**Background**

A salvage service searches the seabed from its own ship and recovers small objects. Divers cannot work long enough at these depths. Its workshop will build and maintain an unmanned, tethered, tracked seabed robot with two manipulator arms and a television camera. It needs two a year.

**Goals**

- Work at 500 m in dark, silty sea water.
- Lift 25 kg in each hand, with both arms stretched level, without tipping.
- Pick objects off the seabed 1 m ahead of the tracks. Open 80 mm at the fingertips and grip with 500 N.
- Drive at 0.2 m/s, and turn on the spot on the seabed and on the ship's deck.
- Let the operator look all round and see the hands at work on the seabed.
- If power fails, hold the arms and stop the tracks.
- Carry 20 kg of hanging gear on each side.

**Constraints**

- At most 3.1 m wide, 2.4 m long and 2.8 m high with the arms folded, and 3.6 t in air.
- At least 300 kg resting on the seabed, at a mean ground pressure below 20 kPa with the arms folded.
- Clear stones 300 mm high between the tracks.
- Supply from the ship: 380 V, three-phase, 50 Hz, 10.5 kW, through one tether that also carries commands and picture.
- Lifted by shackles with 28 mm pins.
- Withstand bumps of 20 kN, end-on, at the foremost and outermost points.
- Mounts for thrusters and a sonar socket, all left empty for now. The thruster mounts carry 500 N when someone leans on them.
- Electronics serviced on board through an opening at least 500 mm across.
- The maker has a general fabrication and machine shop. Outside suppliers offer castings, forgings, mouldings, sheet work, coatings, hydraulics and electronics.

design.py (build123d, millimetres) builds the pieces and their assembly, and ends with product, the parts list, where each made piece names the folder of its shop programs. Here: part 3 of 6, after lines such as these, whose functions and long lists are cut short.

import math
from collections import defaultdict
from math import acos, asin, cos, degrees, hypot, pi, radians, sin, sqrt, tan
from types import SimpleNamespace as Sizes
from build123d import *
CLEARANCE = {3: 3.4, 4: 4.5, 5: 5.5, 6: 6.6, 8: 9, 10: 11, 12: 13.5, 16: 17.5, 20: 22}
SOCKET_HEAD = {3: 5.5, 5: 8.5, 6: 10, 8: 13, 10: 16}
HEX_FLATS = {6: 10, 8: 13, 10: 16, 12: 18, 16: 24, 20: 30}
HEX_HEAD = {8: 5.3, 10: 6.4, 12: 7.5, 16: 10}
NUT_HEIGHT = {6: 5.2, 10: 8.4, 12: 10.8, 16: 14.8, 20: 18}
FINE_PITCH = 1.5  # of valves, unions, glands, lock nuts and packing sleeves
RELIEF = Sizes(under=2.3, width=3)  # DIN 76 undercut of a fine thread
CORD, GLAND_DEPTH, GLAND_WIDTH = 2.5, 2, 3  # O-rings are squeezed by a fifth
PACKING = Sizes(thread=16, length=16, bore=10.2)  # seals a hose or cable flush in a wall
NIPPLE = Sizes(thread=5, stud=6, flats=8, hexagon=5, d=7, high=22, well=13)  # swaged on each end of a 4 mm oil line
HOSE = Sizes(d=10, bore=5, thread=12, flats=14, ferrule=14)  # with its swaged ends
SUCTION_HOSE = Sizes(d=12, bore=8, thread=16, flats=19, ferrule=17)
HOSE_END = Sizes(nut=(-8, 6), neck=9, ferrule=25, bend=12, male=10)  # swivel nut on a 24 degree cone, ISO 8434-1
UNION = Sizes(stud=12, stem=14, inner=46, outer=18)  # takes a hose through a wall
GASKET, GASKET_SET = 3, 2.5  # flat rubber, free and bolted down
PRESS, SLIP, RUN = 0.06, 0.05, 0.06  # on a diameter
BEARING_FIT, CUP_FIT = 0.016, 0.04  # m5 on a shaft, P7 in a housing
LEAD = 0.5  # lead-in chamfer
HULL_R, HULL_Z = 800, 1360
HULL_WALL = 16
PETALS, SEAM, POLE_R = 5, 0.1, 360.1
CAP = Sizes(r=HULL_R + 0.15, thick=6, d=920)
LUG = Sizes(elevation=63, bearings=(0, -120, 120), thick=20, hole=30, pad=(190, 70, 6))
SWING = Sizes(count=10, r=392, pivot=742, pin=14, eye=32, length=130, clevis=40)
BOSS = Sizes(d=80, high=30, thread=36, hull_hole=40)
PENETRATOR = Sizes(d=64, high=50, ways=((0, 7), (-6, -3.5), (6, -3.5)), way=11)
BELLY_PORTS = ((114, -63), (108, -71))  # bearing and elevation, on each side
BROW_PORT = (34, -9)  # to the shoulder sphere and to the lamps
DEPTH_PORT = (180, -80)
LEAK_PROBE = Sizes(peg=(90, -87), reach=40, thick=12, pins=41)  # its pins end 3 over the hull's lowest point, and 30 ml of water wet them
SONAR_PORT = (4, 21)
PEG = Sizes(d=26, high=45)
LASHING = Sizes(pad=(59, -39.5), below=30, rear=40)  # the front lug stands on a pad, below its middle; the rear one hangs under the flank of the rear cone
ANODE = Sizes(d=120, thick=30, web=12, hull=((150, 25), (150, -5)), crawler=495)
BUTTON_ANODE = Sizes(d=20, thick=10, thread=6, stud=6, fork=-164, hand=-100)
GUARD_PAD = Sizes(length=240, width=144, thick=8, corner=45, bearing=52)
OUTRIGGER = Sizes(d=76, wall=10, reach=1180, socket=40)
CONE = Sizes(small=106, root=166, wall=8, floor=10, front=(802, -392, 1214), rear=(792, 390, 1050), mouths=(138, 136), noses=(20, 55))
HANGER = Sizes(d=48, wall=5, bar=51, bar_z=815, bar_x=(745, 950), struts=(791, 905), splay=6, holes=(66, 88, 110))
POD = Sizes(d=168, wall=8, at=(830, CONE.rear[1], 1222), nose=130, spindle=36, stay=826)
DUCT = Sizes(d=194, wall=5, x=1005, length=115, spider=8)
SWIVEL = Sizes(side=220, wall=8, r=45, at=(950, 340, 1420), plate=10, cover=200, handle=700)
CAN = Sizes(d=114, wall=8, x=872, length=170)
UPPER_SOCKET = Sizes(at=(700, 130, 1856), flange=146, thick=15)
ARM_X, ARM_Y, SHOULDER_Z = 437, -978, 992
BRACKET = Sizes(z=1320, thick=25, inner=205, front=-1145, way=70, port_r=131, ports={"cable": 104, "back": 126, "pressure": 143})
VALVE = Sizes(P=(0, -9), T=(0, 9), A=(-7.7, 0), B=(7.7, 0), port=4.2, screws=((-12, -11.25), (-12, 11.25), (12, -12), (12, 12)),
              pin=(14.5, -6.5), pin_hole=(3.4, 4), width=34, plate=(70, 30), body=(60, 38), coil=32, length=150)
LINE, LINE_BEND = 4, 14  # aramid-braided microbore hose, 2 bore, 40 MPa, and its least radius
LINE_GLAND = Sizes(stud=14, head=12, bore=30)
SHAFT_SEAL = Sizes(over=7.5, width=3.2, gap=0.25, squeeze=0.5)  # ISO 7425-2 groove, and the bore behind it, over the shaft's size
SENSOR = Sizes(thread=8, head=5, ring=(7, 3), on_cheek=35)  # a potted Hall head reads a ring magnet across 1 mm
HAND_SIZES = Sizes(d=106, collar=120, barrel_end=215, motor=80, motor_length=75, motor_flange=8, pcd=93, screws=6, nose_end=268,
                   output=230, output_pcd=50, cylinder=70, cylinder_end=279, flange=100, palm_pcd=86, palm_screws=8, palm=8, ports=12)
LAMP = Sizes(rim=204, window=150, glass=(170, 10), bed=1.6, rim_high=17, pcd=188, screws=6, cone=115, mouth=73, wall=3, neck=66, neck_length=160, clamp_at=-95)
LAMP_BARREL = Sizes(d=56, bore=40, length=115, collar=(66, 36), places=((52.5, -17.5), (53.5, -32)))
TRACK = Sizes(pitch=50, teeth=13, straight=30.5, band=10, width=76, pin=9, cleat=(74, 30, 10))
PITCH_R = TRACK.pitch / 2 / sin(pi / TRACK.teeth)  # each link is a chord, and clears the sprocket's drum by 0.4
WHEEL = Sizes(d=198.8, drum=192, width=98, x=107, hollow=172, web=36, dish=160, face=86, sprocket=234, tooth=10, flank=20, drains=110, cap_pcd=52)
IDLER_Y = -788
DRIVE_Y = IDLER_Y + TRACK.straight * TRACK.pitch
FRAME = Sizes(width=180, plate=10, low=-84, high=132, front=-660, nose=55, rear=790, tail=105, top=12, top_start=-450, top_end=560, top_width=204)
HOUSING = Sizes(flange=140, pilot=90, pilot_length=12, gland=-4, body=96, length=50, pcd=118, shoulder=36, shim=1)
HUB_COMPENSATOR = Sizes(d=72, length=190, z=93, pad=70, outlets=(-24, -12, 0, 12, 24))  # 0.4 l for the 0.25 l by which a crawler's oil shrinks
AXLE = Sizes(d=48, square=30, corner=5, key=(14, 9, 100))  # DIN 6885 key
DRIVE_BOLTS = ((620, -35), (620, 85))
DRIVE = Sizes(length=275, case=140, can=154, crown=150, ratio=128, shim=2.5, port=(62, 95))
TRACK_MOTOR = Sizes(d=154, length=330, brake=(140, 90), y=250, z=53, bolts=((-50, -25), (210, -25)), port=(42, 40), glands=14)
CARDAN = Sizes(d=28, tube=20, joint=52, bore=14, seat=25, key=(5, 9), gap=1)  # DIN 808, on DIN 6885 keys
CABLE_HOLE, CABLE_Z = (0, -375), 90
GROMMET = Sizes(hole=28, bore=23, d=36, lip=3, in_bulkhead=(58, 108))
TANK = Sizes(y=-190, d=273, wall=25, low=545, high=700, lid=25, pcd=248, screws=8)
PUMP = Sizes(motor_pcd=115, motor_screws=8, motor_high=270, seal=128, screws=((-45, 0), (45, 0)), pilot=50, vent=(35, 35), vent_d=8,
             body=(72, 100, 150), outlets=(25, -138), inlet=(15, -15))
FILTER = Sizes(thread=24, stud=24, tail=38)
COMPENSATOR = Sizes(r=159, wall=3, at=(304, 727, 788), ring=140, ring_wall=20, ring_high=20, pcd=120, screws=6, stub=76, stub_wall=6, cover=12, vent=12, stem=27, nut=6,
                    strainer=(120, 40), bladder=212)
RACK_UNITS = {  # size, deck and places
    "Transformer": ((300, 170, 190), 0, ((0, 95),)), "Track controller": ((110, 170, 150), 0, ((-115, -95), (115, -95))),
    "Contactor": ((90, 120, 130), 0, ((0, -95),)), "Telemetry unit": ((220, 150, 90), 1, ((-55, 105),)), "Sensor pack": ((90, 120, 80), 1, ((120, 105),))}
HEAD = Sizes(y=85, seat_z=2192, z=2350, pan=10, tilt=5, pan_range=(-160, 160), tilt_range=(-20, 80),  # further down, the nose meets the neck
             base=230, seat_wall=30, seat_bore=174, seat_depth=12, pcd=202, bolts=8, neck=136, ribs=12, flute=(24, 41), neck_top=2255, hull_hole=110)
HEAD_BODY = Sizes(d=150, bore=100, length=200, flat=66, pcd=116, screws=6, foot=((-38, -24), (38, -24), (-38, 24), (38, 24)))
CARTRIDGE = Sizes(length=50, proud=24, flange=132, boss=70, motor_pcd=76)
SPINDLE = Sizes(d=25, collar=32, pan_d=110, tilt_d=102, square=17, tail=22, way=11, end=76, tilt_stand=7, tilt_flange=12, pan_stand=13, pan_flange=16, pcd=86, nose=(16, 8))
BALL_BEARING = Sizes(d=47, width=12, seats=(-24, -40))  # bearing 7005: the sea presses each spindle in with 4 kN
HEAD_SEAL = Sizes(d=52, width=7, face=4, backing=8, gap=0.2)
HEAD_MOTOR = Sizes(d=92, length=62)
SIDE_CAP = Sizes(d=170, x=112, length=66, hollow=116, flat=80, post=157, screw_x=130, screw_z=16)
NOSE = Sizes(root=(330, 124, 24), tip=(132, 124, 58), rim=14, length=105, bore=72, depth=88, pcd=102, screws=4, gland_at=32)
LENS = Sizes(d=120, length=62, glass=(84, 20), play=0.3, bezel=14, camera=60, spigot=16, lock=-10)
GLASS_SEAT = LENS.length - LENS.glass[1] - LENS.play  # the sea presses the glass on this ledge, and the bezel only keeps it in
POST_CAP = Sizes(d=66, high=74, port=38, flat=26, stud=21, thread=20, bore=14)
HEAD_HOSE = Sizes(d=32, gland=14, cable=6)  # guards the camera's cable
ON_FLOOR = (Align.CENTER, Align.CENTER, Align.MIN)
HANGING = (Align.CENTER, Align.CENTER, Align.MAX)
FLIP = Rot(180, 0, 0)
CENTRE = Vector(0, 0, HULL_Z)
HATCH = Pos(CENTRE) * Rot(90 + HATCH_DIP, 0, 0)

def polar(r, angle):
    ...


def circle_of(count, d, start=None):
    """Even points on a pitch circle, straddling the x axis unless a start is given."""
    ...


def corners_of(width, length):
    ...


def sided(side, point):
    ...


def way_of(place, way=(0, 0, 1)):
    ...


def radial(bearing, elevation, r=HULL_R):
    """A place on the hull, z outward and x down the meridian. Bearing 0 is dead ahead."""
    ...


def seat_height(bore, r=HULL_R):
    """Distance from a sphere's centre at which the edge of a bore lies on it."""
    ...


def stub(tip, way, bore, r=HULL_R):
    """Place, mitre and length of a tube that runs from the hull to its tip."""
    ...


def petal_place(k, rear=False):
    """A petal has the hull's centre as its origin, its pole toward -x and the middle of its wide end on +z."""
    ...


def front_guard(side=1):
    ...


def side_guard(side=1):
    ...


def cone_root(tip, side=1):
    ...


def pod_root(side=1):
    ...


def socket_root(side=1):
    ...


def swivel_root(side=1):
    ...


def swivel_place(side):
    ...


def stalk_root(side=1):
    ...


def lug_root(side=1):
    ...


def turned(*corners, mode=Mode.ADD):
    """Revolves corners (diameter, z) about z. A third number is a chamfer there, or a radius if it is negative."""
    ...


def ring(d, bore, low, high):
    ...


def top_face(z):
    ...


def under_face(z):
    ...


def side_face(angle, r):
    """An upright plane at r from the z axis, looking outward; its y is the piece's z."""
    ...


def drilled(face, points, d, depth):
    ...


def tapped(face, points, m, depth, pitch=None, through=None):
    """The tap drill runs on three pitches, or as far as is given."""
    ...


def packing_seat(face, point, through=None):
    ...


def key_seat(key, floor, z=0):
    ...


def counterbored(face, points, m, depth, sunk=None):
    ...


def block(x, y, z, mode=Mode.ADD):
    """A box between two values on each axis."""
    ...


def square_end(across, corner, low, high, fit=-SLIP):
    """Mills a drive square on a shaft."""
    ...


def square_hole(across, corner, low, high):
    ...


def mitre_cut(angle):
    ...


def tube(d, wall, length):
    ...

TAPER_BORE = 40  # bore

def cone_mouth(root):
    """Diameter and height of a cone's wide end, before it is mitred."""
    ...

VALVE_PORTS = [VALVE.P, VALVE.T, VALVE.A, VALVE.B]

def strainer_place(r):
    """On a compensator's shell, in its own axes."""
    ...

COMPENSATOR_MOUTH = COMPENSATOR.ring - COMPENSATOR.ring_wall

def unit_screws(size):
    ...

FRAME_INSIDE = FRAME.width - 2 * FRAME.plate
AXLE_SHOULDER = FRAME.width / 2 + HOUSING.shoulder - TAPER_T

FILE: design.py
def axle_shaft():
    seat, end = WHEEL.x + WHEEL.web, WHEEL.x + WHEEL.face - 0.5
    journal = TAPER_BORE + BEARING_FIT
    turned((0, -end), (journal, -end, 1), (journal, -AXLE_SHOULDER), (AXLE.d, -AXLE_SHOULDER, LEAD),
           (AXLE.d, AXLE_SHOULDER, LEAD), (journal, AXLE_SHOULDER), (journal, end, 1), (0, end))
    square_end(AXLE.square, AXLE.corner, seat, end)
    square_end(AXLE.square, AXLE.corner, -end, -seat)
    for face in (top_face(end), under_face(-end)):
        tapped(face, [(0, 0)], 12, 24)


def make_axle():
    with BuildPart() as part:
        axle_shaft()
    return part.part


KEY_FLOOR = AXLE.d / 2 - 5.5


def make_drive_axle():
    with BuildPart() as part:
        axle_shaft()
        key_seat(AXLE.key, KEY_FLOOR)
    return part.part


def wheel_body(*rim):
    w = WHEEL
    turned((0, w.web), (w.hollow, w.web, -5), (w.hollow, 0, 1), *rim, (w.dish, w.width), (w.dish - 16, w.face), (0, w.face))
    square_hole(AXLE.square, AXLE.corner, w.web, w.face)
    drilled(top_face(w.face), circle_of(4, w.drains), 8, w.face - w.web)  # silt washes out through these
    tapped(top_face(w.face), circle_of(4, w.cap_pcd, 0), 6, 12)


def make_road_wheel():
    with BuildPart() as part:
        wheel_body((WHEEL.d, 0, -3), (WHEEL.d, WHEEL.width, -3))
    return part.part


def make_sprocket():
    w, seat = WHEEL, TRACK.pin / 2 + 1
    with BuildSketch() as gap:  # flared, so that the chain's pins swing in and out
        Polygon((0, 0), polar(40, -w.flank), polar(40, w.flank), align=None)
        fillet(gap.vertices().sort_by(Axis.X)[0], seat)
    with BuildPart() as part:
        wheel_body((w.sprocket, 0, 1), (w.sprocket, w.tooth), (w.drum, w.tooth), (w.drum, w.width - w.tooth), (w.sprocket, w.width - w.tooth), (w.sprocket, w.width, 1))
        with BuildSketch(Plane.XY, top_face(w.width - w.tooth)):
            with PolarLocations(PITCH_R + 0.8 - seat / sin(radians(w.flank)), TRACK.teeth):
                add(gap.sketch)
        extrude(amount=w.tooth, mode=Mode.SUBTRACT)
    return part.part


def make_hub_cap():
    with BuildPart() as part:
        turned((CLEARANCE[12], 0), (70, 0, LEAD), (70, 10, 3), (CLEARANCE[12], 10))
        drilled(top_face(10), circle_of(4, WHEEL.cap_pcd, 0), CLEARANCE[6], 10)
    return part.part


def make_cleat():
    with BuildPart() as part:
        Box(*TRACK.cleat, align=ON_FLOOR)
    return part.part


TRACK_LINKS = round(2 * TRACK.straight + TRACK.teeth)


def track_pin(k):
    """y and z of a pin of the chain, counted aft from the one under the idler."""
    half, run = divmod(k % TRACK_LINKS, TRACK_LINKS / 2)
    along, turn = min(run, TRACK.straight) * TRACK.pitch, 180 * half + max(run - TRACK.straight, 0) * 360 / TRACK.teeth
    y, z = polar(PITCH_R, turn - 90)
    return y + (DRIVE_Y - along if half else IDLER_Y + along), z


def link_place(k):
    """The middle of a link's outer face; z looks outward."""
    start, end = (Vector(0, *track_pin(n)) for n in (k, k + 1))
    return Plane((start + end) / 2, x_dir=(1, 0, 0), z_dir=(end - start).cross(Vector(1, 0, 0))).offset(TRACK.band / 2).location


# ---------------------------------------------------------------- Head


def head_seat_root():
    return stub((0, HEAD.y, HEAD.seat_z), (0, 0, 1), HEAD.base - 2 * HEAD.seat_wall, CAP.r + CAP.thick)


def make_head_seat():
    root = head_seat_root()
    with BuildPart() as part:
        ring(HEAD.base, HEAD.base - 2 * HEAD.seat_wall, -50, root.length)
        mitre_cut(root.mitre)
        turned((0, root.length), (HEAD.seat_bore + 2, root.length), (HEAD.seat_bore, root.length - 2), (HEAD.seat_bore, root.length - HEAD.seat_depth),
               (0, root.length - HEAD.seat_depth), mode=Mode.SUBTRACT)
        tapped(top_face(root.length), circle_of(HEAD.bolts, HEAD.pcd), 10, 14)
    return part.part


def bearing_bores():
    """The seat for a seal and its backing ring, two bearing seats further in, and the threads for a gear motor."""
    (outer, inner), d, end = BALL_BEARING.seats, BALL_BEARING.d - CUP_FIT / 2, -CARTRIDGE.length
    seal, face = HEAD_SEAL.d, HEAD_SEAL.face
    ledge = face - HEAD_SEAL.width - HEAD_SEAL.backing
    turned((0, face), (seal + 1.2, face), (seal, face - 1.5), (seal, ledge), (d + 1, ledge), (d, ledge - LEAD), (d, outer), (41, outer), (41, inner + BALL_BEARING.width),
           (d, inner + BALL_BEARING.width), (d, end + LEAD), (d + 1, end), (0, end), mode=Mode.SUBTRACT)
    tapped(under_face(end), circle_of(4, CARTRIDGE.motor_pcd), 6, 11)


def make_backing_ring():
    """Stands on the ledge of its housing with 28 MPa. The groove outside takes an O-ring, the one inside a rotary seal (ISO 7425-2)."""
    s, middle = HEAD_SEAL, HEAD_SEAL.backing / 2
    d, land = s.d - SLIP, SPINDLE.collar + s.gap

    def groove(mouth, floor, width):
        return (mouth, middle - width / 2), (floor, middle - width / 2), (floor, middle + width / 2), (mouth, middle + width / 2)

    with BuildPart() as part:
        turned((land, 0), (d, 0, LEAD), *groove(d, s.d - 2 * GLAND_DEPTH, GLAND_WIDTH), (d, s.backing, LEAD),
               (land, s.backing), *groove(land, SPINDLE.collar + SHAFT_SEAL.over, -SHAFT_SEAL.width))
    return part.part


def make_pedestal():
    seat, bore = HEAD.seat_z - HEAD.neck_top, HEAD.seat_bore
    with BuildPart() as part:
        turned((0, HEAD_SEAL.face), (CARTRIDGE.boss, HEAD_SEAL.face, 1), (CARTRIDGE.boss, 0),
               (HEAD.neck, 0, 2), (HEAD.neck, seat + 14, -8), (HEAD.base, seat + 14, 2), (HEAD.base, seat, LEAD), (bore - 0.15, seat),
               (bore - 0.15, seat - 3), (bore - 2 * GLAND_DEPTH, seat - 3), (bore - 2 * GLAND_DEPTH, seat - 3 - GLAND_WIDTH), (bore - 0.15, seat - 3 - GLAND_WIDTH),
               (bore - 0.15, seat - 10, 1), (HEAD_BODY.bore, seat - 10, 1), (HEAD_BODY.bore, -CARTRIDGE.length), (0, -CARTRIDGE.length))
        bearing_bores()
        drilled(top_face(seat + 14), circle_of(HEAD.bolts, HEAD.pcd), CLEARANCE[10], 14)
        drilled(top_face(0), circle_of(HEAD.ribs, HEAD.neck + 14), *HEAD.flute)  # flutes, which leave ribs on the neck
    return part.part


def make_trunnion_housing():
    c, pilot = CARTRIDGE, HEAD_BODY.bore - SLIP
    with BuildPart() as part:
        turned((0, HEAD_SEAL.face), (c.boss, HEAD_SEAL.face, 1), (c.boss, 10 - c.proud), (c.flange, 10 - c.proud, 1), (c.flange, -c.proud, LEAD),
               (pilot, -c.proud), (pilot, -c.length, 1), (0, -c.length))
        bearing_bores()
        counterbored(top_face(10 - c.proud), circle_of(HEAD_BODY.screws, HEAD_BODY.pcd), 5, 10)
    return part.part


def spindle_shaft(d, stand, flange, *face):
    s, (outer, inner) = SPINDLE, BALL_BEARING.seats
    shoulder, journal = outer + BALL_BEARING.width, s.d + BEARING_FIT
    neck, relief = s.d - RELIEF.under, inner - 1
    turned((s.way, -s.end, LEAD), (s.tail, -s.end, LEAD), (s.tail, -CARTRIDGE.length), (s.d, -CARTRIDGE.length, 1), (s.d, relief),  # the lock nut's thread
           (neck, relief), (neck, relief + RELIEF.width), (journal, relief + RELIEF.width),
           (journal, shoulder), (s.collar, shoulder, 1), (s.collar, stand, -1), (d, stand, 1), (d, stand + flange, 1), *face)
    square_end(s.square, 3, -s.end, -CARTRIDGE.length - 1)


def make_pan_spindle():
    face, (nose, high) = SPINDLE.pan_stand + SPINDLE.pan_flange, SPINDLE.nose
    with BuildPart() as part:
        spindle_shaft(SPINDLE.pan_d, SPINDLE.pan_stand, SPINDLE.pan_flange, (nose - SLIP, face), (nose - SLIP, face + high, 1), (SPINDLE.way, face + high, LEAD))
        drilled(under_face(SPINDLE.pan_stand), HEAD_BODY.foot, CLEARANCE[6], SPINDLE.pan_flange)
    return part.part


def make_tilt_spindle():
    face = SPINDLE.tilt_stand + SPINDLE.tilt_flange
    with BuildPart() as part:
        spindle_shaft(SPINDLE.tilt_d, SPINDLE.tilt_stand, SPINDLE.tilt_flange, (SPINDLE.way, face))
        packing_seat(top_face(face), (0, 0))
        drilled(under_face(SPINDLE.tilt_stand), circle_of(4, SPINDLE.pcd), 6, SPINDLE.tilt_flange)
    return part.part


def make_head_body():
    """Its z is the tilt axis; the flat for the pan spindle looks along +x."""
    b, half = HEAD_BODY, HEAD_BODY.length / 2
    with BuildPart() as part:
        turned((b.bore, -half), (b.d, -half, 3), (b.d, half, 3), (b.bore, half))
        block((b.flat, b.d), (-b.d, b.d), (-60, 60), Mode.SUBTRACT)
        for face in (top_face(half), under_face(-half)):
            drilled(face, [(0, 0)], b.bore + 2 * GLAND_DEPTH, GLAND_WIDTH)
            tapped(face, circle_of(b.screws, b.pcd), 5, 14)
        tapped(side_face(0, b.flat), [(y, x) for x, y in b.foot], 6, 11)
        drilled(side_face(0, b.flat), [(0, 0)], SPINDLE.nose[0], 20)
        drilled(side_face(0, b.flat), [(0, 0)], SPINDLE.nose[0] + 2 * GLAND_DEPTH, GLAND_WIDTH)
    return part.part


SIDE_CAP_FLOOR = HEAD_BODY.length / 2 + CARTRIDGE.proud + SPINDLE.tilt_stand + SPINDLE.tilt_flange - SIDE_CAP.x


def make_side_cap():
    """Its z runs outward along the tilt axis. Both flats are alike, so that one piece serves on either side."""
    c = SIDE_CAP
    with BuildPart() as part:
        turned((c.hollow, 0, 1), (c.d, 0, -4), (c.d, c.length, -16), (0, c.length), (0, c.length - 10), (44, c.length - 10), (44, SIDE_CAP_FLOOR),
               (SPINDLE.tilt_d + SLIP, SIDE_CAP_FLOOR), (SPINDLE.tilt_d + SLIP, SIDE_CAP_FLOOR - 5, LEAD), (c.hollow, SIDE_CAP_FLOOR - 5))
        counterbored(top_face(c.length), circle_of(4, SPINDLE.pcd), 6, c.length - SIDE_CAP_FLOOR)
        block((c.flat, c.d), (-c.d, c.d), (0, c.length), Mode.SUBTRACT)
        block((-c.d, c.d), (c.flat, c.d), (0, c.length), Mode.SUBTRACT)
        for angle in (0, 90):
            face = side_face(angle, c.flat)
            tapped(face, [(side * c.screw_z, c.screw_x - c.x) for side in (-1, 1)], 8, 13)
            tapped(face, [(0, c.post - c.x)], POST_CAP.thread, POST_CAP.stud + 3, FINE_PITCH, c.flat - 15)
    return part.part


def make_head_nose():
    """The bridge between the side caps, which narrows to the camera; z looks forward."""
    n = NOSE
    with BuildPart() as part:
        for z, size in ((0, n.root), (n.rim, n.root), (n.length, n.tip)):
            with BuildSketch(top_face(z)):
                RectangleRounded(*size)
        loft(ruled=True)
        front = top_face(n.length)
        drilled(front, [(0, 0)], n.bore, n.depth)
        drilled(front, [(0, 0)], n.bore + 2 * GLAND_DEPTH, GLAND_WIDTH)
        tapped(front, circle_of(n.screws, n.pcd, 0), 6, 14)
        counterbored(front, corners_of(2 * SIDE_CAP.screw_x, 2 * SIDE_CAP.screw_z), 8, n.length, n.length - 15)
        packing_seat(side_face(90, n.root[1] / 2), (0, n.gland_at), 40)
    return part.part


def make_lens_barrel():
    d = LENS.glass[0]
    with BuildPart() as part:
        turned((60.2, -LENS.spigot, LEAD), (NOSE.bore - 0.1, -LENS.spigot, 1), (NOSE.bore - 0.1, 0), (LENS.d, 0, 2), (LENS.d, LENS.length, 1),
               (d + 2 * GLAND_DEPTH, LENS.length), (d + 2 * GLAND_DEPTH, LENS.length - GLAND_WIDTH), (d + 0.3, LENS.length - GLAND_WIDTH),
               (d + 0.3, GLASS_SEAT), (60.2, GLASS_SEAT))
        drilled(top_face(LENS.length), circle_of(NOSE.screws, NOSE.pcd, 0), CLEARANCE[6], LENS.length)
        drilled(side_face(-45, NOSE.bore / 2), [(0, LENS.lock)], 5, 8)  # the camera's set screw lies inside the seal
    return part.part


def make_bezel():
    with BuildPart() as part:
        turned((70, 0), (LENS.d, 0, LEAD), (LENS.d, LENS.bezel, 2), (82, LENS.bezel), (70, 3))
        counterbored(top_face(LENS.bezel), circle_of(NOSE.screws, NOSE.pcd, 0), 6, LENS.bezel)
    return part.part


def make_junction_post():
    """Its bore and port are wide enough for the cable to bend from one into the other."""
    p, neck = POST_CAP, POST_CAP.thread - RELIEF.under
    with BuildPart() as part:
        turned((p.bore, -p.stud), (p.thread, -p.stud, 1), (p.thread, -4), (neck, -4), (neck, 0), (p.d, 0, 1), (p.d, p.high, -22), (0, p.high),
               (0, p.port + 9), (p.bore, p.port + 9))
        block((p.flat, p.d), (-p.d, p.d), (0, p.high), Mode.SUBTRACT)
        tapped(side_face(0, p.flat), [(0, p.port)], PACKING.thread, 13, FINE_PITCH, p.flat + 3)
    return part.part


# ---------------------------------------------------------------- Bought parts


def make_socket_screw(m, length):
    with BuildPart() as part:
        Cylinder(m / 2, length, align=HANGING)
        Cylinder(SOCKET_HEAD[m] / 2, m, align=ON_FLOOR)
        with BuildSketch(top_face(m)):
            RegularPolygon(0.4 * m, 6, major_radius=False)
        extrude(amount=-0.55 * m, mode=Mode.SUBTRACT)
    return part.part


def hexagon(flats, low, high):
    with BuildSketch(top_face(low)) as outline:
        RegularPolygon(flats / 2, 6, major_radius=False)
    extrude(outline.sketch, high - low)


def make_hex_bolt(m, length):
    with BuildPart() as part:
        Cylinder(m / 2, length, align=HANGING)
        hexagon(HEX_FLATS[m], 0, HEX_HEAD[m])
    return part.part


def make_nut(m):
    with BuildPart() as part:
        hexagon(HEX_FLATS[m], 0, NUT_HEIGHT[m])
        Hole(m / 2)
    return part.part


def make_stud(m, length):
    with BuildPart() as part:
        Cylinder(m / 2, length, align=HANGING)
    return part.part


def make_disc(d, length):
    with BuildPart() as part:
        Cylinder(d / 2, length, align=ON_FLOOR)
    return part.part


def make_hard_pin(d, length):
    with BuildPart() as part:
        turned((0, 0), (0.9 * d, 0), (d, d / 5), (d, length, -0.08 * d), (0, length))
    return part.part


def make_o_ring(bore, cord=CORD):
    with BuildPart() as part:
        Torus((bore + cord) / 2, cord / 2)
    return part.part


def make_ring(d, bore, width):
    return tube(d, (d - bore) / 2, width)


def make_pillar(m, flats, length, stud):
    with BuildPart() as part:
        hexagon(flats, 0, length)
        Cylinder(m / 2, stud, align=HANGING)
        drilled(top_face(length), [(0, 0)], m, 2.5 * m)
    return part.part


def make_swing_bolt():
    with BuildPart() as part:
        Cylinder(8, SWING.length, align=ON_FLOOR)
        Cylinder(SWING.eye / 2, 17, rotation=(90, 0, 0))
        Cylinder(SWING.pin / 2 + 0.05, 17, rotation=(90, 0, 0), mode=Mode.SUBTRACT)
    return part.part


def make_lid_eye():
    with BuildPart() as part:  # DIN 580
        turned((0, -27), (16, -27, 1), (16, 0), (35, 0), (35, 5.5), (8, 12), (0, 12))
        with Locations(Plane.XZ.shift_origin((0, 0, 30.5))):
            Torus(24.5, 7)
        turned((16, -5), (70, -5), (70, 0), (16, 0), mode=Mode.SUBTRACT)
    return part.part


def make_lock_nut(nut):
    """z = 0 is the narrow face, which bears on the work."""
    width, depth = nut.slot
    with BuildPart() as part:
        turned((nut.thread, 0), (nut.face, 0), (nut.d, (nut.d - nut.face) / 2 * tan(radians(30))), (nut.d, nut.thick), (nut.thread, nut.thick))
        with PolarLocations(nut.d / 2, 4, 45):
            Box(2 * depth, width, 2 * nut.thick, mode=Mode.SUBTRACT)
    return part.part


def make_anode():
    a = ANODE
    with BuildPart() as part:
        turned((CLEARANCE[12], 0), (a.d, 0), (a.d - 16, a.thick, -12), (36, a.thick), (32, a.web), (CLEARANCE[12], a.web))
    return part.part


def make_button_anode():
    a = BUTTON_ANODE
    with BuildPart() as part:
        turned((0, -a.stud), (a.thread, -a.stud), (a.thread, 0), (a.d, 0), (a.d, a.thick, -4), (0, a.thick))
        block((-a.d, a.d), (-1, 1), (a.thick - 2.5, a.thick), Mode.SUBTRACT)
    return part.part


def make_penetrator():
    with BuildPart() as part:
        turned((0, -25), (BOSS.thread, -25), (BOSS.thread, 0), (PENETRATOR.d - 8, 0), (PENETRATOR.d - 8, PENETRATOR.high, 8), (0, PENETRATOR.high))
        hexagon(PENETRATOR.d, 0, 22)
        drilled(top_face(PENETRATOR.high), PENETRATOR.ways, PENETRATOR.way, PENETRATOR.high + 25)  # each way is sealed on its line, or blanked
    return part.part


def make_hull_socket():
    with BuildPart() as part:
        turned((0, -25), (BOSS.thread, -25), (BOSS.thread, 0), (72, 0), (72, 18, 2), (52, 18), (52, 6), (0, 6))
    return part.part


def make_depth_transducer():
    with BuildPart() as part:
        turned((0, -60), (22, -60, 2), (22, -25), (BOSS.thread, -25), (BOSS.thread, 0), (40, 0), (40, 30, 3), (0, 30))
        hexagon(50, 0, 16)
        drilled(top_face(30), [(0, 0)], 10, 12)  # the sea reaches its diaphragm here
    return part.part


def make_leak_probe():
    p = LEAK_PROBE
    with BuildPart() as part:
        with BuildSketch(), Locations((p.reach / 2, 0)):
            SlotCenterToCenter(p.reach, PEG.d)
        extrude(amount=p.thick)
        with Locations((p.reach, -6), (p.reach, 6)):
            Cylinder(2, p.pins, align=HANGING)
        drilled(top_face(p.thick), [(0, 0)], CLEARANCE[12], p.thick)
    return part.part


def make_strainer():
    with BuildPart() as part:
        add(make_hull_socket())
        with Locations(top_face(18)), PolarLocations(31, 6):  # the screws of its gauze
            Cylinder(3.5, 8, align=ON_FLOOR)
    return part.part


def make_lamp_bulb():
    with BuildPart() as part:
        turned((0, -16), (24, -16), (24, 0), (34, 0), (34, 25), (22, 25), (36, 50, -10), (36, 80, -16), (0, 80))
    return part.part


def make_glass_seal():
    d = LAMP.glass[0]
    with BuildPart() as part:
        turned((d - 14, -2), (d + 3, -2), (d + 3, 4), (d + 0.2, 4), (d + 0.2, 0), (d - 14, 0))
    return part.part


def make_gland():
    with BuildPart() as part:
        turned((0, -10), (16, -10), (16, 0), (20, 0), (20, 22, 3), (0, 22))
        hexagon(22, 0, 8)
        Hole(4.2)
    return part.part


def make_line_nipple():
    """The hose is gripped over 15 mm between the barbed insert and the swaged ferrule. A slotted box spanner turns the stud, which swivels."""
    n = NIPPLE
    floor, tip = n.hexagon + 1, n.high - 1
    with BuildPart() as part:
        turned((0, -n.stud), (n.thread, -n.stud), (n.thread, 0), (n.d, 0), (n.d, n.high, LEAD), (LINE + 0.2, n.high), (LINE + 0.2, floor), (2.2, floor), (2.2, tip), (0, tip))
        hexagon(n.flats, 0, n.hexagon)
        Hole(0.7)
    return part.part


def swivel_nut(hose):
    """z = 0 is the end of the male cone that it draws itself onto."""
    low, high = HOSE_END.nut
    hexagon(hose.flats, low, high)
    drilled(under_face(low), [(0, 0)], hose.thread, -low)
    drilled(top_face(high), [(0, 0)], hose.bore - 1, high)


def ferrule(hose, face):
    """Swaged over the hose and its barbed insert."""
    with Locations(face):
        Cylinder(hose.ferrule / 2, HOSE_END.ferrule, align=ON_FLOOR)
    mouth = face.offset(HOSE_END.ferrule)
    drilled(mouth, [(0, 0)], hose.d + 0.2, HOSE_END.ferrule - 3)
    with Locations(face):
        Cylinder(hose.bore / 2 + 0.3, HOSE_END.ferrule - 2, align=ON_FLOOR)
    drilled(mouth, [(0, 0)], hose.bore - 1, HOSE_END.ferrule)


def make_hose_end(hose):
    with BuildPart() as part:
        swivel_nut(hose)
        ring(hose.bore + 3, hose.bore - 1, HOSE_END.nut[1], HOSE_END.neck)
        ferrule(hose, top_face(HOSE_END.neck))
    return part.part


ELBOW_FACE = Plane((HOSE_END.bend, 0, HOSE_END.nut[1] + HOSE_END.bend), z_dir=(1, 0, 0))


def make_hose_elbow():
    with BuildPart() as part:
        swivel_nut(HOSE)
        with BuildSketch(top_face(HOSE_END.nut[1])) as neck:
            Circle((HOSE.bore + 3) / 2)
            Circle((HOSE.bore - 1) / 2, mode=Mode.SUBTRACT)
        revolve(neck.sketch, Axis((HOSE_END.bend, 0, HOSE_END.nut[1]), (0, 1, 0)), 90)
        ferrule(HOSE, ELBOW_FACE)
    return part.part


def make_union(through):
    """A stud union has one cone; a bulkhead union runs on through the wall to a second."""
    u, male = UNION, HOSE_END.male
    inner = [(0, -u.inner), (HOSE.thread, -u.inner), (HOSE.thread, male - u.inner), (u.stem, male - u.inner), (u.stem, -u.stud)] if through else [(0, -u.stud)]
    with BuildPart() as part:
        turned(*inner, (PACKING.thread, -u.stud), (PACKING.thread, 0), (HOSE.thread, 0), (HOSE.thread, u.outer), (0, u.outer))
        hexagon(19, 0, u.outer - male)
        Hole(HOSE.bore / 2)
    return part.part


def make_stem_nut():
    with BuildPart() as part:
        hexagon(HEX_FLATS[HOSE.thread], 0, COMPENSATOR.nut)
        Hole(HOSE.thread / 2)
    return part.part


def make_line_gland():
    with BuildPart() as part:
        ring(BOSS.thread, 0, -LINE_GLAND.stud, 0)
        hexagon(46, 0, LINE_GLAND.head)
        Hole(LINE_GLAND.bore / 2)
    return part.part


def make_screw_in_valve(d, high):
    """A coupling or valve with an M16x1.5 stud, and its cap."""
    with BuildPart() as part:
        turned((6.2, -12), (16, -12), (16, 0), (22, 0), (22, 2), (d, 2), (d, high, 2), (0, high), (0, 4), (6.2, 4))
        hexagon(22, 2, 10)
    return part.part


def make_screw_plug(m, length):
    with BuildPart() as part:
        Cylinder(m / 2, length, align=HANGING)
        with BuildSketch():
            RegularPolygon(m / 4, 6, major_radius=False)
        extrude(amount=-length / 2, mode=Mode.SUBTRACT)
    return part.part


def make_hose_gland():
    with BuildPart() as part:
        turned((0, -10), (16, -10), (16, 0), (HEAD_HOSE.d, 0, 1), (HEAD_HOSE.d, HEAD_HOSE.gland), (0, HEAD_HOSE.gland))
        Hole(HEAD_HOSE.cable / 2 + 0.2)
    return part.part


def make_banjo_union():
    with BuildPart() as part:
        turned((8, -12), (16, -12), (16, 0), (26, 0), (26, 20), (0, 20), (0, 15), (8, 15))
        hexagon(22, 20, 27)
        with Locations(side_face(90, 8) * Pos(0, 10)):
            Cylinder(6.5, 30, align=ON_FLOOR)
        drilled(side_face(90, 38), [(0, 10)], 5, 38)
    return part.part


def make_grommet():
    g, top = GROMMET, FRAME.top
    with BuildPart() as part:
        turned((g.bore, -g.lip), (g.d, -g.lip, 2), (g.d, 0), (g.hole, 0), (g.hole, top), (g.d, top), (g.d, top + g.lip, 2), (g.bore, top + g.lip))
    return part.part


def make_earth_lug():
    with BuildPart() as part:
        ring(16, 8.4, 0, 3)
        block((5, 20), (-4, 4), (0, 3))
        with Locations(side_face(0, 16) * Pos(0, 4.5)):
            Cylinder(4.2, 14, align=ON_FLOOR)
    return part.part


def make_sandwich_plate(cap, length):
    with BuildPart() as part:
        Box(VALVE.plate[0], VALVE.width, VALVE.plate[1], align=ON_FLOOR)
        with Locations((0, 0, VALVE.plate[1] / 2)):
            Cylinder(cap / 2, length, rotation=(0, 90, 0))
        drilled(top_face(VALVE.plate[1]), VALVE_PORTS, VALVE.port, VALVE.plate[1])
        drilled(top_face(VALVE.plate[1]), VALVE.screws, CLEARANCE[5], VALVE.plate[1])
    return part.part


def make_valve():
    length, high = VALVE.body
    with BuildPart() as part:
        Box(length, VALVE.width, high, align=ON_FLOOR)
        with Locations((0, 0, high / 2)):
            Cylinder(VALVE.coil / 2, VALVE.length, rotation=(0, 90, 0))
        drilled(top_face(high / 2), VALVE_PORTS, VALVE.port, high / 2)
        drilled(top_face(high), VALVE.screws, CLEARANCE[5], high)
        drilled(top_face(high), VALVE.screws, 9, high - VALVE.plate[1])
    return part.part


def make_pump_motor():
    with BuildPart() as part:
        turned((0, -45), (19, -45), (19, 0), (140, 0), (140, 20), (165, 30), (165, PUMP.motor_high, -18), (0, PUMP.motor_high))
        block((-45, 45), (70, 120), (150, 240))
        block((-3, 3), (0, 12), (-43, -11))  # key
        drilled(under_face(0), circle_of(PUMP.motor_screws, PUMP.motor_pcd), 8, 18)
        drilled(top_face(PUMP.motor_high), [PUMP.vent], PUMP.vent_d, PUMP.motor_high)
        drilled(top_face(PUMP.motor_high), [PUMP.vent], PACKING.thread, 14)
    return part.part


PUMP_OUTLETS = {side: Plane((side * (PUMP.body[0] / 2 + HOSE_END.male), *PUMP.outlets), x_dir=(0, 0, 1), z_dir=(side, 0, 0)) for side in (-1, 1)}
PUMP_INLET = Plane((*PUMP.inlet, -PUMP.body[2] - HOSE_END.male), z_dir=(0, 0, -1))


def make_pump():
    width, depth, length = PUMP.body
    with BuildPart() as part:
        with BuildSketch():
            SlotOverall(112, 44)
        extrude(amount=-12)
        with BuildSketch():
            RectangleRounded(62, 84, 20)
        extrude(amount=-25)
        with BuildSketch(top_face(-25)):
            RectangleRounded(width, depth, 16)
        extrude(amount=25 - length)
        with Locations(side_face(90, depth / 2) * Pos(0, -110)):
            Cylinder(14, 35, align=ON_FLOOR)  # pressure compensator
        for hose, cone in ((SUCTION_HOSE, PUMP_INLET), *((HOSE, outlet) for outlet in PUMP_OUTLETS.values())):
            with Locations(cone):
                Cylinder(hose.thread / 2, HOSE_END.male, align=HANGING)
            drilled(cone, [(0, 0)], hose.bore, 25)
        drilled(top_face(0), [(0, 0)], 19.1, 24)
        block((-3.02, 3.02), (0, 12.3), (-24, 0), Mode.SUBTRACT)
        drilled(top_face(0), PUMP.screws, CLEARANCE[8], 12)
    return part.part


def make_filter():
    """The sump's oil goes in through the ring of holes in its stud, and comes out clean through its tail."""
    f, tail = FILTER, SUCTION_HOSE.thread
    with BuildPart() as part:
        turned((0, -f.tail), (tail, -f.tail), (tail, -f.stud), (f.thread, -f.stud), (f.thread, 0), (120, 0), (120, 25), (160, 25, -8), (160, 150, -50), (0, 150))
        drilled(under_face(-f.tail), [(0, 0)], SUCTION_HOSE.bore, f.tail + 20)
        drilled(under_face(-f.stud), circle_of(12, tail + 3), 2.5, f.stud + 20)
    return part.part


def make_bladder():
    c, wall = COMPENSATOR, 1.5
    with BuildPart() as part:  # half full; it goes in empty and rolled up
        turned((0, -c.stem), (HOSE.thread, -c.stem), (HOSE.thread, 0), (70, 0, -10), (70, 40), (0, 40))
        with Locations((0, 0, c.ring_high + c.bladder / 2)):
            Sphere(c.bladder / 2)
            Sphere(c.bladder / 2 - wall, mode=Mode.SUBTRACT)
        turned((0, -c.stem), (7, -c.stem), (7, wall), (70 - 2 * wall, wall, wall - 10), (70 - 2 * wall, 40), (0, 40), mode=Mode.SUBTRACT)
    return part.part


def make_rack_unit(name):
    size = RACK_UNITS[name][0]
    with BuildPart() as part:
        Box(*size, align=ON_FLOOR)
        fillet(part.edges().filter_by(Axis.Z), 6)
        block((-size[0] / 3, size[0] / 3), (-10, 10), (size[2], size[2] + 10))  # terminal strip
        drilled(under_face(0), unit_screws(size), 8, 18)
    return part.part

def make_track_chain():
    pins = [track_pin(k) for k in range(TRACK_LINKS)]
    bends = [(y, z) for y, z in pins if not IDLER_Y + TRACK.pitch <= y <= DRIVE_Y - TRACK.pitch]
    with BuildPart() as part:
        for outward, mode in ((1, Mode.ADD), (-1, Mode.SUBTRACT)):
            with BuildSketch(Plane.YZ):
                Polygon(*bends, align=None)
                offset(amount=outward * TRACK.band / 2)
            extrude(amount=TRACK.width / 2, both=True, mode=mode)
        with Locations(*[(0, y, z) for y, z in pins]):
            Cylinder(TRACK.pin / 2, WHEEL.width, rotation=(0, 90, 0))
    return part.part


HUB_PAD, HUB_OUTLETS = side_face(0, HUB_COMPENSATOR.d / 2 + 1), [(y, HUB_COMPENSATOR.pad) for y in HUB_COMPENSATOR.outlets]


def make_hub_compensator():
    c = HUB_COMPENSATOR
    with BuildPart() as part:
        turned((0, -36), (20, -36), (20, 0), (c.d, 0, 3), (c.d, c.length, 6), (20, c.length), (20, c.length + 20), (0, c.length + 20))
        block((0, HUB_PAD.origin.X), (-30, 30), (c.pad - 8, c.pad + 8))
        drilled(HUB_PAD, HUB_OUTLETS, NIPPLE.thread, NIPPLE.stud + 2)
    return part.part


DRIVE_HALF = FRAME_INSIDE / 2 - DRIVE.shim
DRIVE_RECESS = FRAME.width / 2 - HOUSING.pilot_length - 2
DRIVE_FRONT = side_face(-90, DRIVE.case)
DRIVE_INPUT = side_face(-90, DRIVE.length).shift_origin((0, -DRIVE.length, TRACK_MOTOR.z))
GEAR_TRAIN = DRIVE.length - seat_height(2 * TRACK_MOTOR.z - CARDAN.bore, DRIVE.crown / 2) - 1
CARDAN_LENGTH = DRIVE_Y - DRIVE.length - TRACK_MOTOR.y - 2 * CARDAN.gap
MOTOR_END = TRACK_MOTOR.length + TRACK_MOTOR.brake[1]
MOTOR_FEET = [(z - TRACK_MOTOR.z, TRACK_MOTOR.y - y) for y, z in TRACK_MOTOR.bolts]
MOTOR_GLANDS = [(side * TRACK_MOTOR.glands, CABLE_Z - TRACK_MOTOR.z) for side in (-1, 1)]


def make_track_motor():
    """Origin on the face of its drive end; z runs forward to the brake, y is up."""
    m = TRACK_MOTOR
    with BuildPart() as part:
        turned((CARDAN.bore + 0.2, 0), (m.d, 0, 4), (m.d, m.length, 4), (m.brake[0], m.length), (m.brake[0], MOTOR_END, 4), (0, MOTOR_END),
               (0, m.length - 39.9), (70.2, m.length - 39.9), (70.2, 29.9), (CARDAN.bore + 0.2, 29.9))
        with Locations(top_face(MOTOR_END)), Locations(*MOTOR_GLANDS):
            Cylinder(10, 20, align=ON_FLOOR)
        for y, z in MOTOR_FEET:
            block((-DRIVE_HALF, DRIVE_HALF), (y - 15, y + 40), (z - 18, z + 18))
        for angle, side in ((0, 1), (180, -1)):
            drilled(side_face(angle, DRIVE_HALF), [(side * y, z) for y, z in MOTOR_FEET], 12, 24)
        drilled(top_face(MOTOR_END), [m.port], NIPPLE.thread, NIPPLE.stud + 2)
    return part.part


def shaft_key(low, high, play=0, mode=Mode.ADD):
    width, reach = CARDAN.key
    block((-(width + play) / 2, (width + play) / 2), (0, reach + 5 * play), (low, high), mode)


def make_track_motor_shaft():
    end = TRACK_MOTOR.length - 40
    with BuildPart() as part:  # with its armature
        turned((0, -CARDAN.seat), (CARDAN.bore, -CARDAN.seat, LEAD), (CARDAN.bore, 30), (70, 30), (70, end), (0, end))
        shaft_key(2 - CARDAN.seat, -3)
    return part.part


def make_cardan_shaft():
    c, end = CARDAN, CARDAN_LENGTH
    with BuildPart() as part:
        turned((0, 0), (c.d, 0, 1), (c.d, c.joint, 3), (c.tube, c.joint), (c.tube, end - c.joint), (c.d, end - c.joint, 3), (c.d, end, 1), (0, end))
        for face, span in ((under_face(0), (0, c.seat)), (top_face(end), (end - c.seat, end))):
            drilled(face, [(0, 0)], c.bore + 0.04, c.seat - c.gap)
            shaft_key(*span, 0.04, Mode.SUBTRACT)
    return part.part


def make_track_drive():
    """Origin on the drive axle. A helical and two planetary stages lie ahead of the bevel case, which has a tapped output flange on each side."""
    with BuildPart() as part:
        with BuildSketch(Plane.YZ) as case:
            with Locations((-DRIVE.case, FRAME.low)):
                Rectangle(DRIVE.case - FRAME.low, 192, align=Align.MIN)
            fillet(case.vertices().group_by(Axis.X)[-1], 80)
        extrude(amount=DRIVE_HALF, both=True)
        Cylinder(HOUSING.flange / 2, FRAME.width, rotation=(0, 90, 0))
        with Locations(DRIVE_FRONT):
            Cylinder(DRIVE.can / 2, DRIVE.length - DRIVE.case, align=ON_FLOOR)
        with Locations(DRIVE_INPUT):
            Cylinder(36, 45, align=HANGING)
        drilled(DRIVE_INPUT, [(0, 0)], CARDAN.bore + 0.2, GEAR_TRAIN + 20)
        drilled(DRIVE_INPUT.offset(-14.9), [(0, 0)], 36.2, 20.2)
        drilled(DRIVE_FRONT, [DRIVE.port], NIPPLE.thread, NIPPLE.stud + 2)
        drilled(side_face(0, FRAME.width / 2), [(0, 0)], 70.2, FRAME.width)
        drilled(side_face(0, 20.1), [(0, 0)], DRIVE.crown + 0.2, 40.2)
        for angle, side in ((0, 1), (180, -1)):
            flange = side_face(angle, FRAME.width / 2)
            drilled(flange, [(0, 0)], HOUSING.pilot, FRAME.width / 2 - DRIVE_RECESS)
            drilled(flange, circle_of(4, HOUSING.pcd), 10, 14)
            drilled(side_face(angle, DRIVE_HALF), [(side * (y - DRIVE_Y), z) for y, z in DRIVE_BOLTS], 12, 24)
    return part.part


def make_track_drive_input():
    with BuildPart() as part:
        turned((0, -GEAR_TRAIN), (CARDAN.bore, -GEAR_TRAIN), (CARDAN.bore, CARDAN.seat, LEAD), (0, CARDAN.seat))
        ring(36, 0, -35, -15)
        shaft_key(3, CARDAN.seat - 2)
    return part.part


def make_track_drive_output():
    with BuildPart() as part:
        ring(70, AXLE.d + 0.04, -DRIVE_RECESS, DRIVE_RECESS)
        ring(DRIVE.crown, 60, -20, 20)  # crown wheel
        block((0, KEY_FLOOR + AXLE.key[1] + 0.3), (-AXLE.key[0] / 2 - 0.02, AXLE.key[0] / 2 + 0.02), (-FRAME.width, FRAME.width), Mode.SUBTRACT)
    return part.part


def make_key(width, high, length):
    with BuildPart() as part:
        with BuildSketch():
            SlotOverall(length - 0.2, width - 0.02, rotation=90)
        extrude(amount=high)
    return part.part


def make_angle_sensor(length):
    with BuildPart() as part:
        Cylinder(SENSOR.thread / 2, length, align=HANGING)
        hexagon(10, 0, SENSOR.head)
    return part.part


def make_ring_magnet(v):
    width, thick = SENSOR.ring
    return make_ring(v.magnet + width - 0.1, v.magnet - width + 0.1, thick)


def make_head_motor():
    with BuildPart() as part:
        ring(HEAD_MOTOR.d, 36.2, -HEAD_MOTOR.length, 0)
        drilled(top_face(-11.9), [(0, 0)], 60.2, 12.2)
        drilled(top_face(0), circle_of(4, CARTRIDGE.motor_pcd), CLEARANCE[6], HEAD_MOTOR.length)
    return part.part


def make_head_motor_output():
    with BuildPart() as part:
        ring(36, 14, -HEAD_MOTOR.length, -2)
        ring(60, 30, -24, -12)  # worm wheel
        square_hole(SPINDLE.square, 3, CARTRIDGE.length - SPINDLE.end - 2, 0)
    return part.part


HAND_PORTS, HAND_PORT_Z = corners_of(HAND_SIZES.ports, HAND_SIZES.ports), HAND_SIZES.motor_length - HAND_SIZES.barrel_end


def make_hand_roll_actuator():
    h = HAND_SIZES
    back, seat, front = HAND_PORT_Z, -h.barrel_end, -h.barrel_end - h.motor_flange
    with BuildPart() as part:
        turned((0, back), (h.motor, back, 1), (h.motor, seat), (h.d, seat), (h.d, front), (66.2, front), (66.2, seat + 2), (40.2, seat + 2), (40.2, back - 10), (0, back - 10))
        drilled(top_face(seat), circle_of(h.screws, h.pcd), CLEARANCE[6], h.motor_flange)
        drilled(top_face(back), HAND_PORTS, NIPPLE.thread, NIPPLE.stud + 2)  # two for the roll, two for the grip
    return part.part


def make_hand_roll_output():
    h = HAND_SIZES
    with BuildPart() as part:
        turned((0, -h.output), (66, -h.output), (66, 1.9 - h.barrel_end), (40, 1.9 - h.barrel_end), (40, h.motor_length - h.barrel_end - 11), (0, h.motor_length - h.barrel_end - 11))
        drilled(under_face(-h.output), circle_of(4, h.output_pcd), 6, 13)
    return part.part


def make_camera():
    with BuildPart() as part:
        turned((0, 0), (60, 0, 2), (60, 80, 2), (44, 80), (44, 100), (36, 100), (36, 96), (0, 96))
    return part.part


def make_echo_sounder():
    with BuildPart() as part:
        turned((0, -12), (16, -12), (16, 0), (62, 0, 3), (62, 45, -8), (40, 65), (32, 125, 3), (14, 125), (14, 120), (0, 120))
    return part.part


# ---------------------------------------------------------------- Where each copy goes, and in what order

PLACES, BODIES = defaultdict(list), defaultdict(list, hull=[])
JOINS, JOINTS, DRIVES, COUPLES, LOOPS, STOPS, TOOLS, WHEELS, CABLES = ([] for _ in range(9))
UP, DOWN, OUT = (0, 0, 1), (0, 0, -1), (1, 0, 0)


def listed(vector):
    return [round(c, 5) for c in vector]


def copy_of(piece, place, body="hull"):
    PLACES[piece].append(place)
    name = f"{piece}-{len(PLACES[piece])}"
    BODIES[body].append(name)
    return name


def copies(piece, shape):
    return [place * shape for place in PLACES[piece]]


def through_hatch(point, over=0):
    """The way out of the hull: up to its centre, or so far over it, then along the hatch axis."""
    back_down = [[0, 0, -over]] if over else []
    return {"path": [[0, 0, HULL_Z + over - point.Z], [-point.X, -point.Y, 0], *back_down, listed(way_of(HATCH) * 1600)]}


class Group:
    """The steps in which one sub-assembly is put together. Ways are given in the axes of the place that is named."""

    def __init__(self, name):
        self.name, self.steps = name, []

    def step(self, names, place, way=UP, travel=300, how=None):
        way_in = how or {"from": listed(way_of(place, way)), "travel": travel}
        self.steps.append({"put": names, **(way_in if self.steps else {})})

    def put(self, piece, place, body="hull", way=UP, travel=300, how=None, **joins):
        name = copy_of(piece, place, body)
        self.step([name], place, way, travel, how)
        for kind, others in joins.items():
            JOINS.extend([name, other, kind] for other in ([others] if isinstance(others, str) else others))
        return name

    def screws(self, piece, face, points, body="hull", travel=150, how=None):
        self.step([copy_of(piece, face * Pos(x, y), body) for x, y in points], face, UP, travel, how)

    def unit(self, fixed, moving, place, way=UP, travel=300):
        """The two parts of a bought unit, each as (piece, place, body)."""
        names = [copy_of(*fixed), copy_of(*moving)]
        self.step(names, place, way, travel)
        return names

    def add(self, group, place, way=UP, travel=300, how=None):
        self.steps.append({"group": group.name, "steps": group.steps})
        self.step(["@" + group.name], place, way, travel, how)


def hinge(name, on, moves, place, axis=UP, limits=None, posed=0):
    limit = {"range": [limits[0] - posed, limits[1] - posed]} if limits else {}
    JOINTS.append({"name": name, "type": "hinge", "on": on, "moves": moves, "at": listed(place.position), "axis": listed(way_of(place, axis)), **limit})


def drive(joint, by, rated, speed, peak=None):
    # Only the tracks have true brakes. Worms lock the head, counterbalance valves the arms and pilot check valves the grips
    DRIVES.append({"joint": joint, "by": by, "rated": rated, "peak": peak or rated, "speed": speed, "brake": True})


BELLY_PLACES = {side: [radial(side * b, e, seat_height(BOSS.hull_hole)) for b, e in BELLY_PORTS] for side in (-1, 1)}
BROW_PLACES = {side: radial(side * BROW_PORT[0], BROW_PORT[1], seat_height(BOSS.hull_hole)) * Rot(0, 0, -90) for side in (-1, 1)}
DEPTH_PLACE = radial(*DEPTH_PORT, seat_height(BOSS.hull_hole))
BILGE_PLACE = radial(*LEAK_PROBE.peg, seat_height(PEG.d, HULL_R - HULL_WALL)) * FLIP
SONAR_PLACE = radial(*SONAR_PORT, seat_height(BOSS.thread))
ANODE_PLACES = [radial(side * bearing, elevation) for side in (-1, 1) for bearing, elevation in ANODE.hull]
STRAINER_SEAT = seat_height(BOSS.thread, COMPENSATOR.r)
STERN = HATCH * FLIP
TANK_LID = Pos(0, TANK.y, TANK.high)
SUMP_PLACE = Pos(0, TANK.y, TANK.low - GASKET_SET)
NECK = Pos(0, HEAD.y, HEAD.neck_top)
PAN = Pos(0, HEAD.y, HEAD.z) * Rot(0, 0, HEAD.pan)
TILT = PAN * Rot(-HEAD.tilt, 0, 0)


def compensator_place(side):
    return Pos(sided(side, COMPENSATOR.at)) * Rot(0, 0, side * COMPENSATOR.strainer[0] - 90)


def compensator_ring_place(side):
    c = COMPENSATOR
    return Pos(sided(side, c.at)) * Pos(0, 0, -seat_height(COMPENSATOR_MOUTH, c.r) - c.ring_high)


def weld_shell(g):
    """The sphere itself. Gives the petals, and a function that names the one under a point."""
    special = {(0, False): "Belly petal", (2, False): "Left brow petal", (3, False): "Right brow petal", (0, True): "Top petal"}
    petals = {}
    for rear in (False, True):
        for k in range(PETALS):
            middle = way_of(petal_place(k, rear), (-1, 0, 1))
            neighbours = [name for name, other in petals.items() if middle.get_angle(other) < 100 and not 80 < middle.get_angle(other) < 90]
            petals[g.put(special.get((k, rear), "Petal"), petal_place(k, rear), travel=700, weld=neighbours)] = middle
    return list(petals), lambda place: max(petals, key=lambda name: petals[name].dot(place.position - CENTRE))


def weld_side_fittings(g, side, under):
    def rooted(piece, place):
        return g.put(piece, place, weld=under(place))

    def along_x(x, y, z):
        return Plane((side * x, y, z), x_dir=(0, 0, 1), z_dir=(side, 0, 0)).location

    def upright(x, y, z, thick):
        return Plane((side * x, y + side * thick / 2, z), x_dir=(side, 0, 0), z_dir=(0, -side, 0)).location

    for piece, tip in (("Front cone", CONE.front), ("Rear cone", CONE.rear)):
        root = cone_root(tip, side)
        cone = rooted(piece, root.place)
        outrigger = g.put("Outrigger", root.place * Pos(0, 0, root.length - OUTRIGGER.socket), weld=cone)
    rooted("Port boss", BROW_PLACES[side])
    root = front_guard(side)
    pad = g.put("Guard pad", radial(side * GUARD_PAD.bearing, 0, 0) * Rot(0, 0, 90), weld=under(root.place))
    guard = g.put("Front guard", root.place, weld=pad)
    g.put("Left bracket" if side > 0 else "Right bracket", Pos(side * ARM_X, ARM_Y, BRACKET.z), way=(0, -1, 0), travel=800, weld=[guard, under(BROW_PLACES[side])])
    g.put("Guard tip", root.place * Pos(0, 0, root.length), weld=guard)
    rooted("Lamp stalk", stalk_root(side).place)
    rooted("Lamp lug", lug_root(side).place)
    root = side_guard(side)
    g.put("Guard tip", root.place * Pos(0, 0, root.length), weld=rooted("Side guard", root.place))

    y = CONE.rear[1]
    struts = [g.put(piece, Pos(side * x, y, HANGER.bar_z) * Rot(0, 0, 90 - 90 * side * lean) * Rot(0, HANGER.splay, 0), way=DOWN, weld=host)
              for piece, x, lean, host in zip(("Inner strut", "Outer strut"), HANGER.struts, (-1, 1), (cone, outrigger))]
    bar = g.put("Hanger bar", along_x(HANGER.bar_x[0], y, HANGER.bar_z), way=(-1, 0, 0), weld=struts)
    g.put("Hanger fin", upright(HANGER.bar_x[0] + 20, y, HANGER.bar_z - HANGER.bar / 2, 10), way=(0, -1, 0), weld=bar)

    place = swivel_place(side)
    box = rooted("Left swivel box" if side > 0 else "Right swivel box", place)
    end = place * Pos(0, 0, swivel_root().length)
    g.put("Swivel cover", end * Pos(0, 0, SWIVEL.plate), weld=g.put("Swivel plate", end, weld=box))
    g.put("Swivel handle", upright(SWIVEL.handle, y, SWIVEL.at[2] + SWIVEL.side / 2, 15), way=(0, 1, 0), weld=box)
    can = Pos(side * CAN.x, SWIVEL.at[1] - SWIVEL.side / 2, SWIVEL.at[2]) * Rot(90, 0, 0)
    g.put("Can end", can * Pos(0, 0, CAN.length), weld=g.put("Motor can", can, weld=box))

    root = pod_root(side)
    pod = rooted("Pod tube", root.place)
    g.put("Pod stay", upright(POD.stay, y, CONE.rear[2] + OUTRIGGER.d / 2, LUG.thick), way=OUT, travel=500, weld=[pod, outrigger])
    nose = g.put("Pod nose", along_x(*POD.at), weld=pod)
    spindle = g.put("Pod spindle", along_x(POD.at[0] + POD.nose - 30, *POD.at[1:]), weld=nose)
    spider = g.put("Duct spider", along_x(DUCT.x + 20, *POD.at[1:]), weld=spindle)
    g.put("Duct", along_x(DUCT.x, *POD.at[1:]), weld=spider)

    root = socket_root(side)
    g.put("Socket flange", root.place * Pos(0, 0, root.length), weld=rooted("Upper socket", root.place))
    for place in BELLY_PLACES[side]:
        rooted("Port boss", place)
    front, rear, nose = radial(side * LASHING.pad[0], LASHING.pad[1]), cone_root(CONE.rear), CONE.noses[1]
    pad = g.put("Guard pad", front * Pos(0, 0, -HULL_R) * Rot(0, 0, 90), travel=20, weld=under(front))
    g.put("Lashing lug", front * Pos(LASHING.below, 0, GUARD_PAD.thick) * Rot(90, 0, 0) * Pos(0, 0, -LUG.thick / 2), way=(0, 1, 0), travel=60, weld=pad)
    mouth, low = cone_mouth(rear)
    flank = along_x(*CONE.rear) * Pos(-CONE.small / 2, 0, -nose) * Rot(0, degrees(math.atan2((mouth - CONE.small) / 2, rear.length - nose - low)), 0)
    g.put("Lashing lug", flank * Pos(0, 0, -LASHING.rear) * Rot(0, 0, 90), way=(0, 1, 0), travel=30, weld=cone)
    for bearing, elevation in LAMP_BARREL.places:
        seat = radial(side * bearing, elevation, HULL_R + LAMP_BARREL.collar[0] / 2)
        out, toward = way_of(seat), lug_root(side).place.position - seat.position
        g.put("Lamp barrel", Plane(seat.position, x_dir=out, z_dir=toward - out * toward.dot(out)).location, way=OUT, travel=80, weld=under(seat))

    centre = sided(side, COMPENSATOR.at)
    toward = Plane(CENTRE, z_dir=centre - CENTRE).location * Pos(0, 0, seat_height(COMPENSATOR.stub - 2 * COMPENSATOR.stub_wall))
    top = g.put("Compensator top", compensator_place(side), how={"from": [0, 1, -1], "travel": 300}, weld=rooted("Compensator stub", toward))
    g.put("Port boss", compensator_place(side) * strainer_place(STRAINER_SEAT), travel=60, weld=top)
    g.put("Compensator ring", compensator_ring_place(side), way=DOWN, weld=g.put("Compensator bottom", Pos(centre) * FLIP, weld=top))
    return [can * Pos(0, 0, CAN.length + UPPER_SOCKET.thick), root.place * Pos(0, 0, root.length + UPPER_SOCKET.thick)]
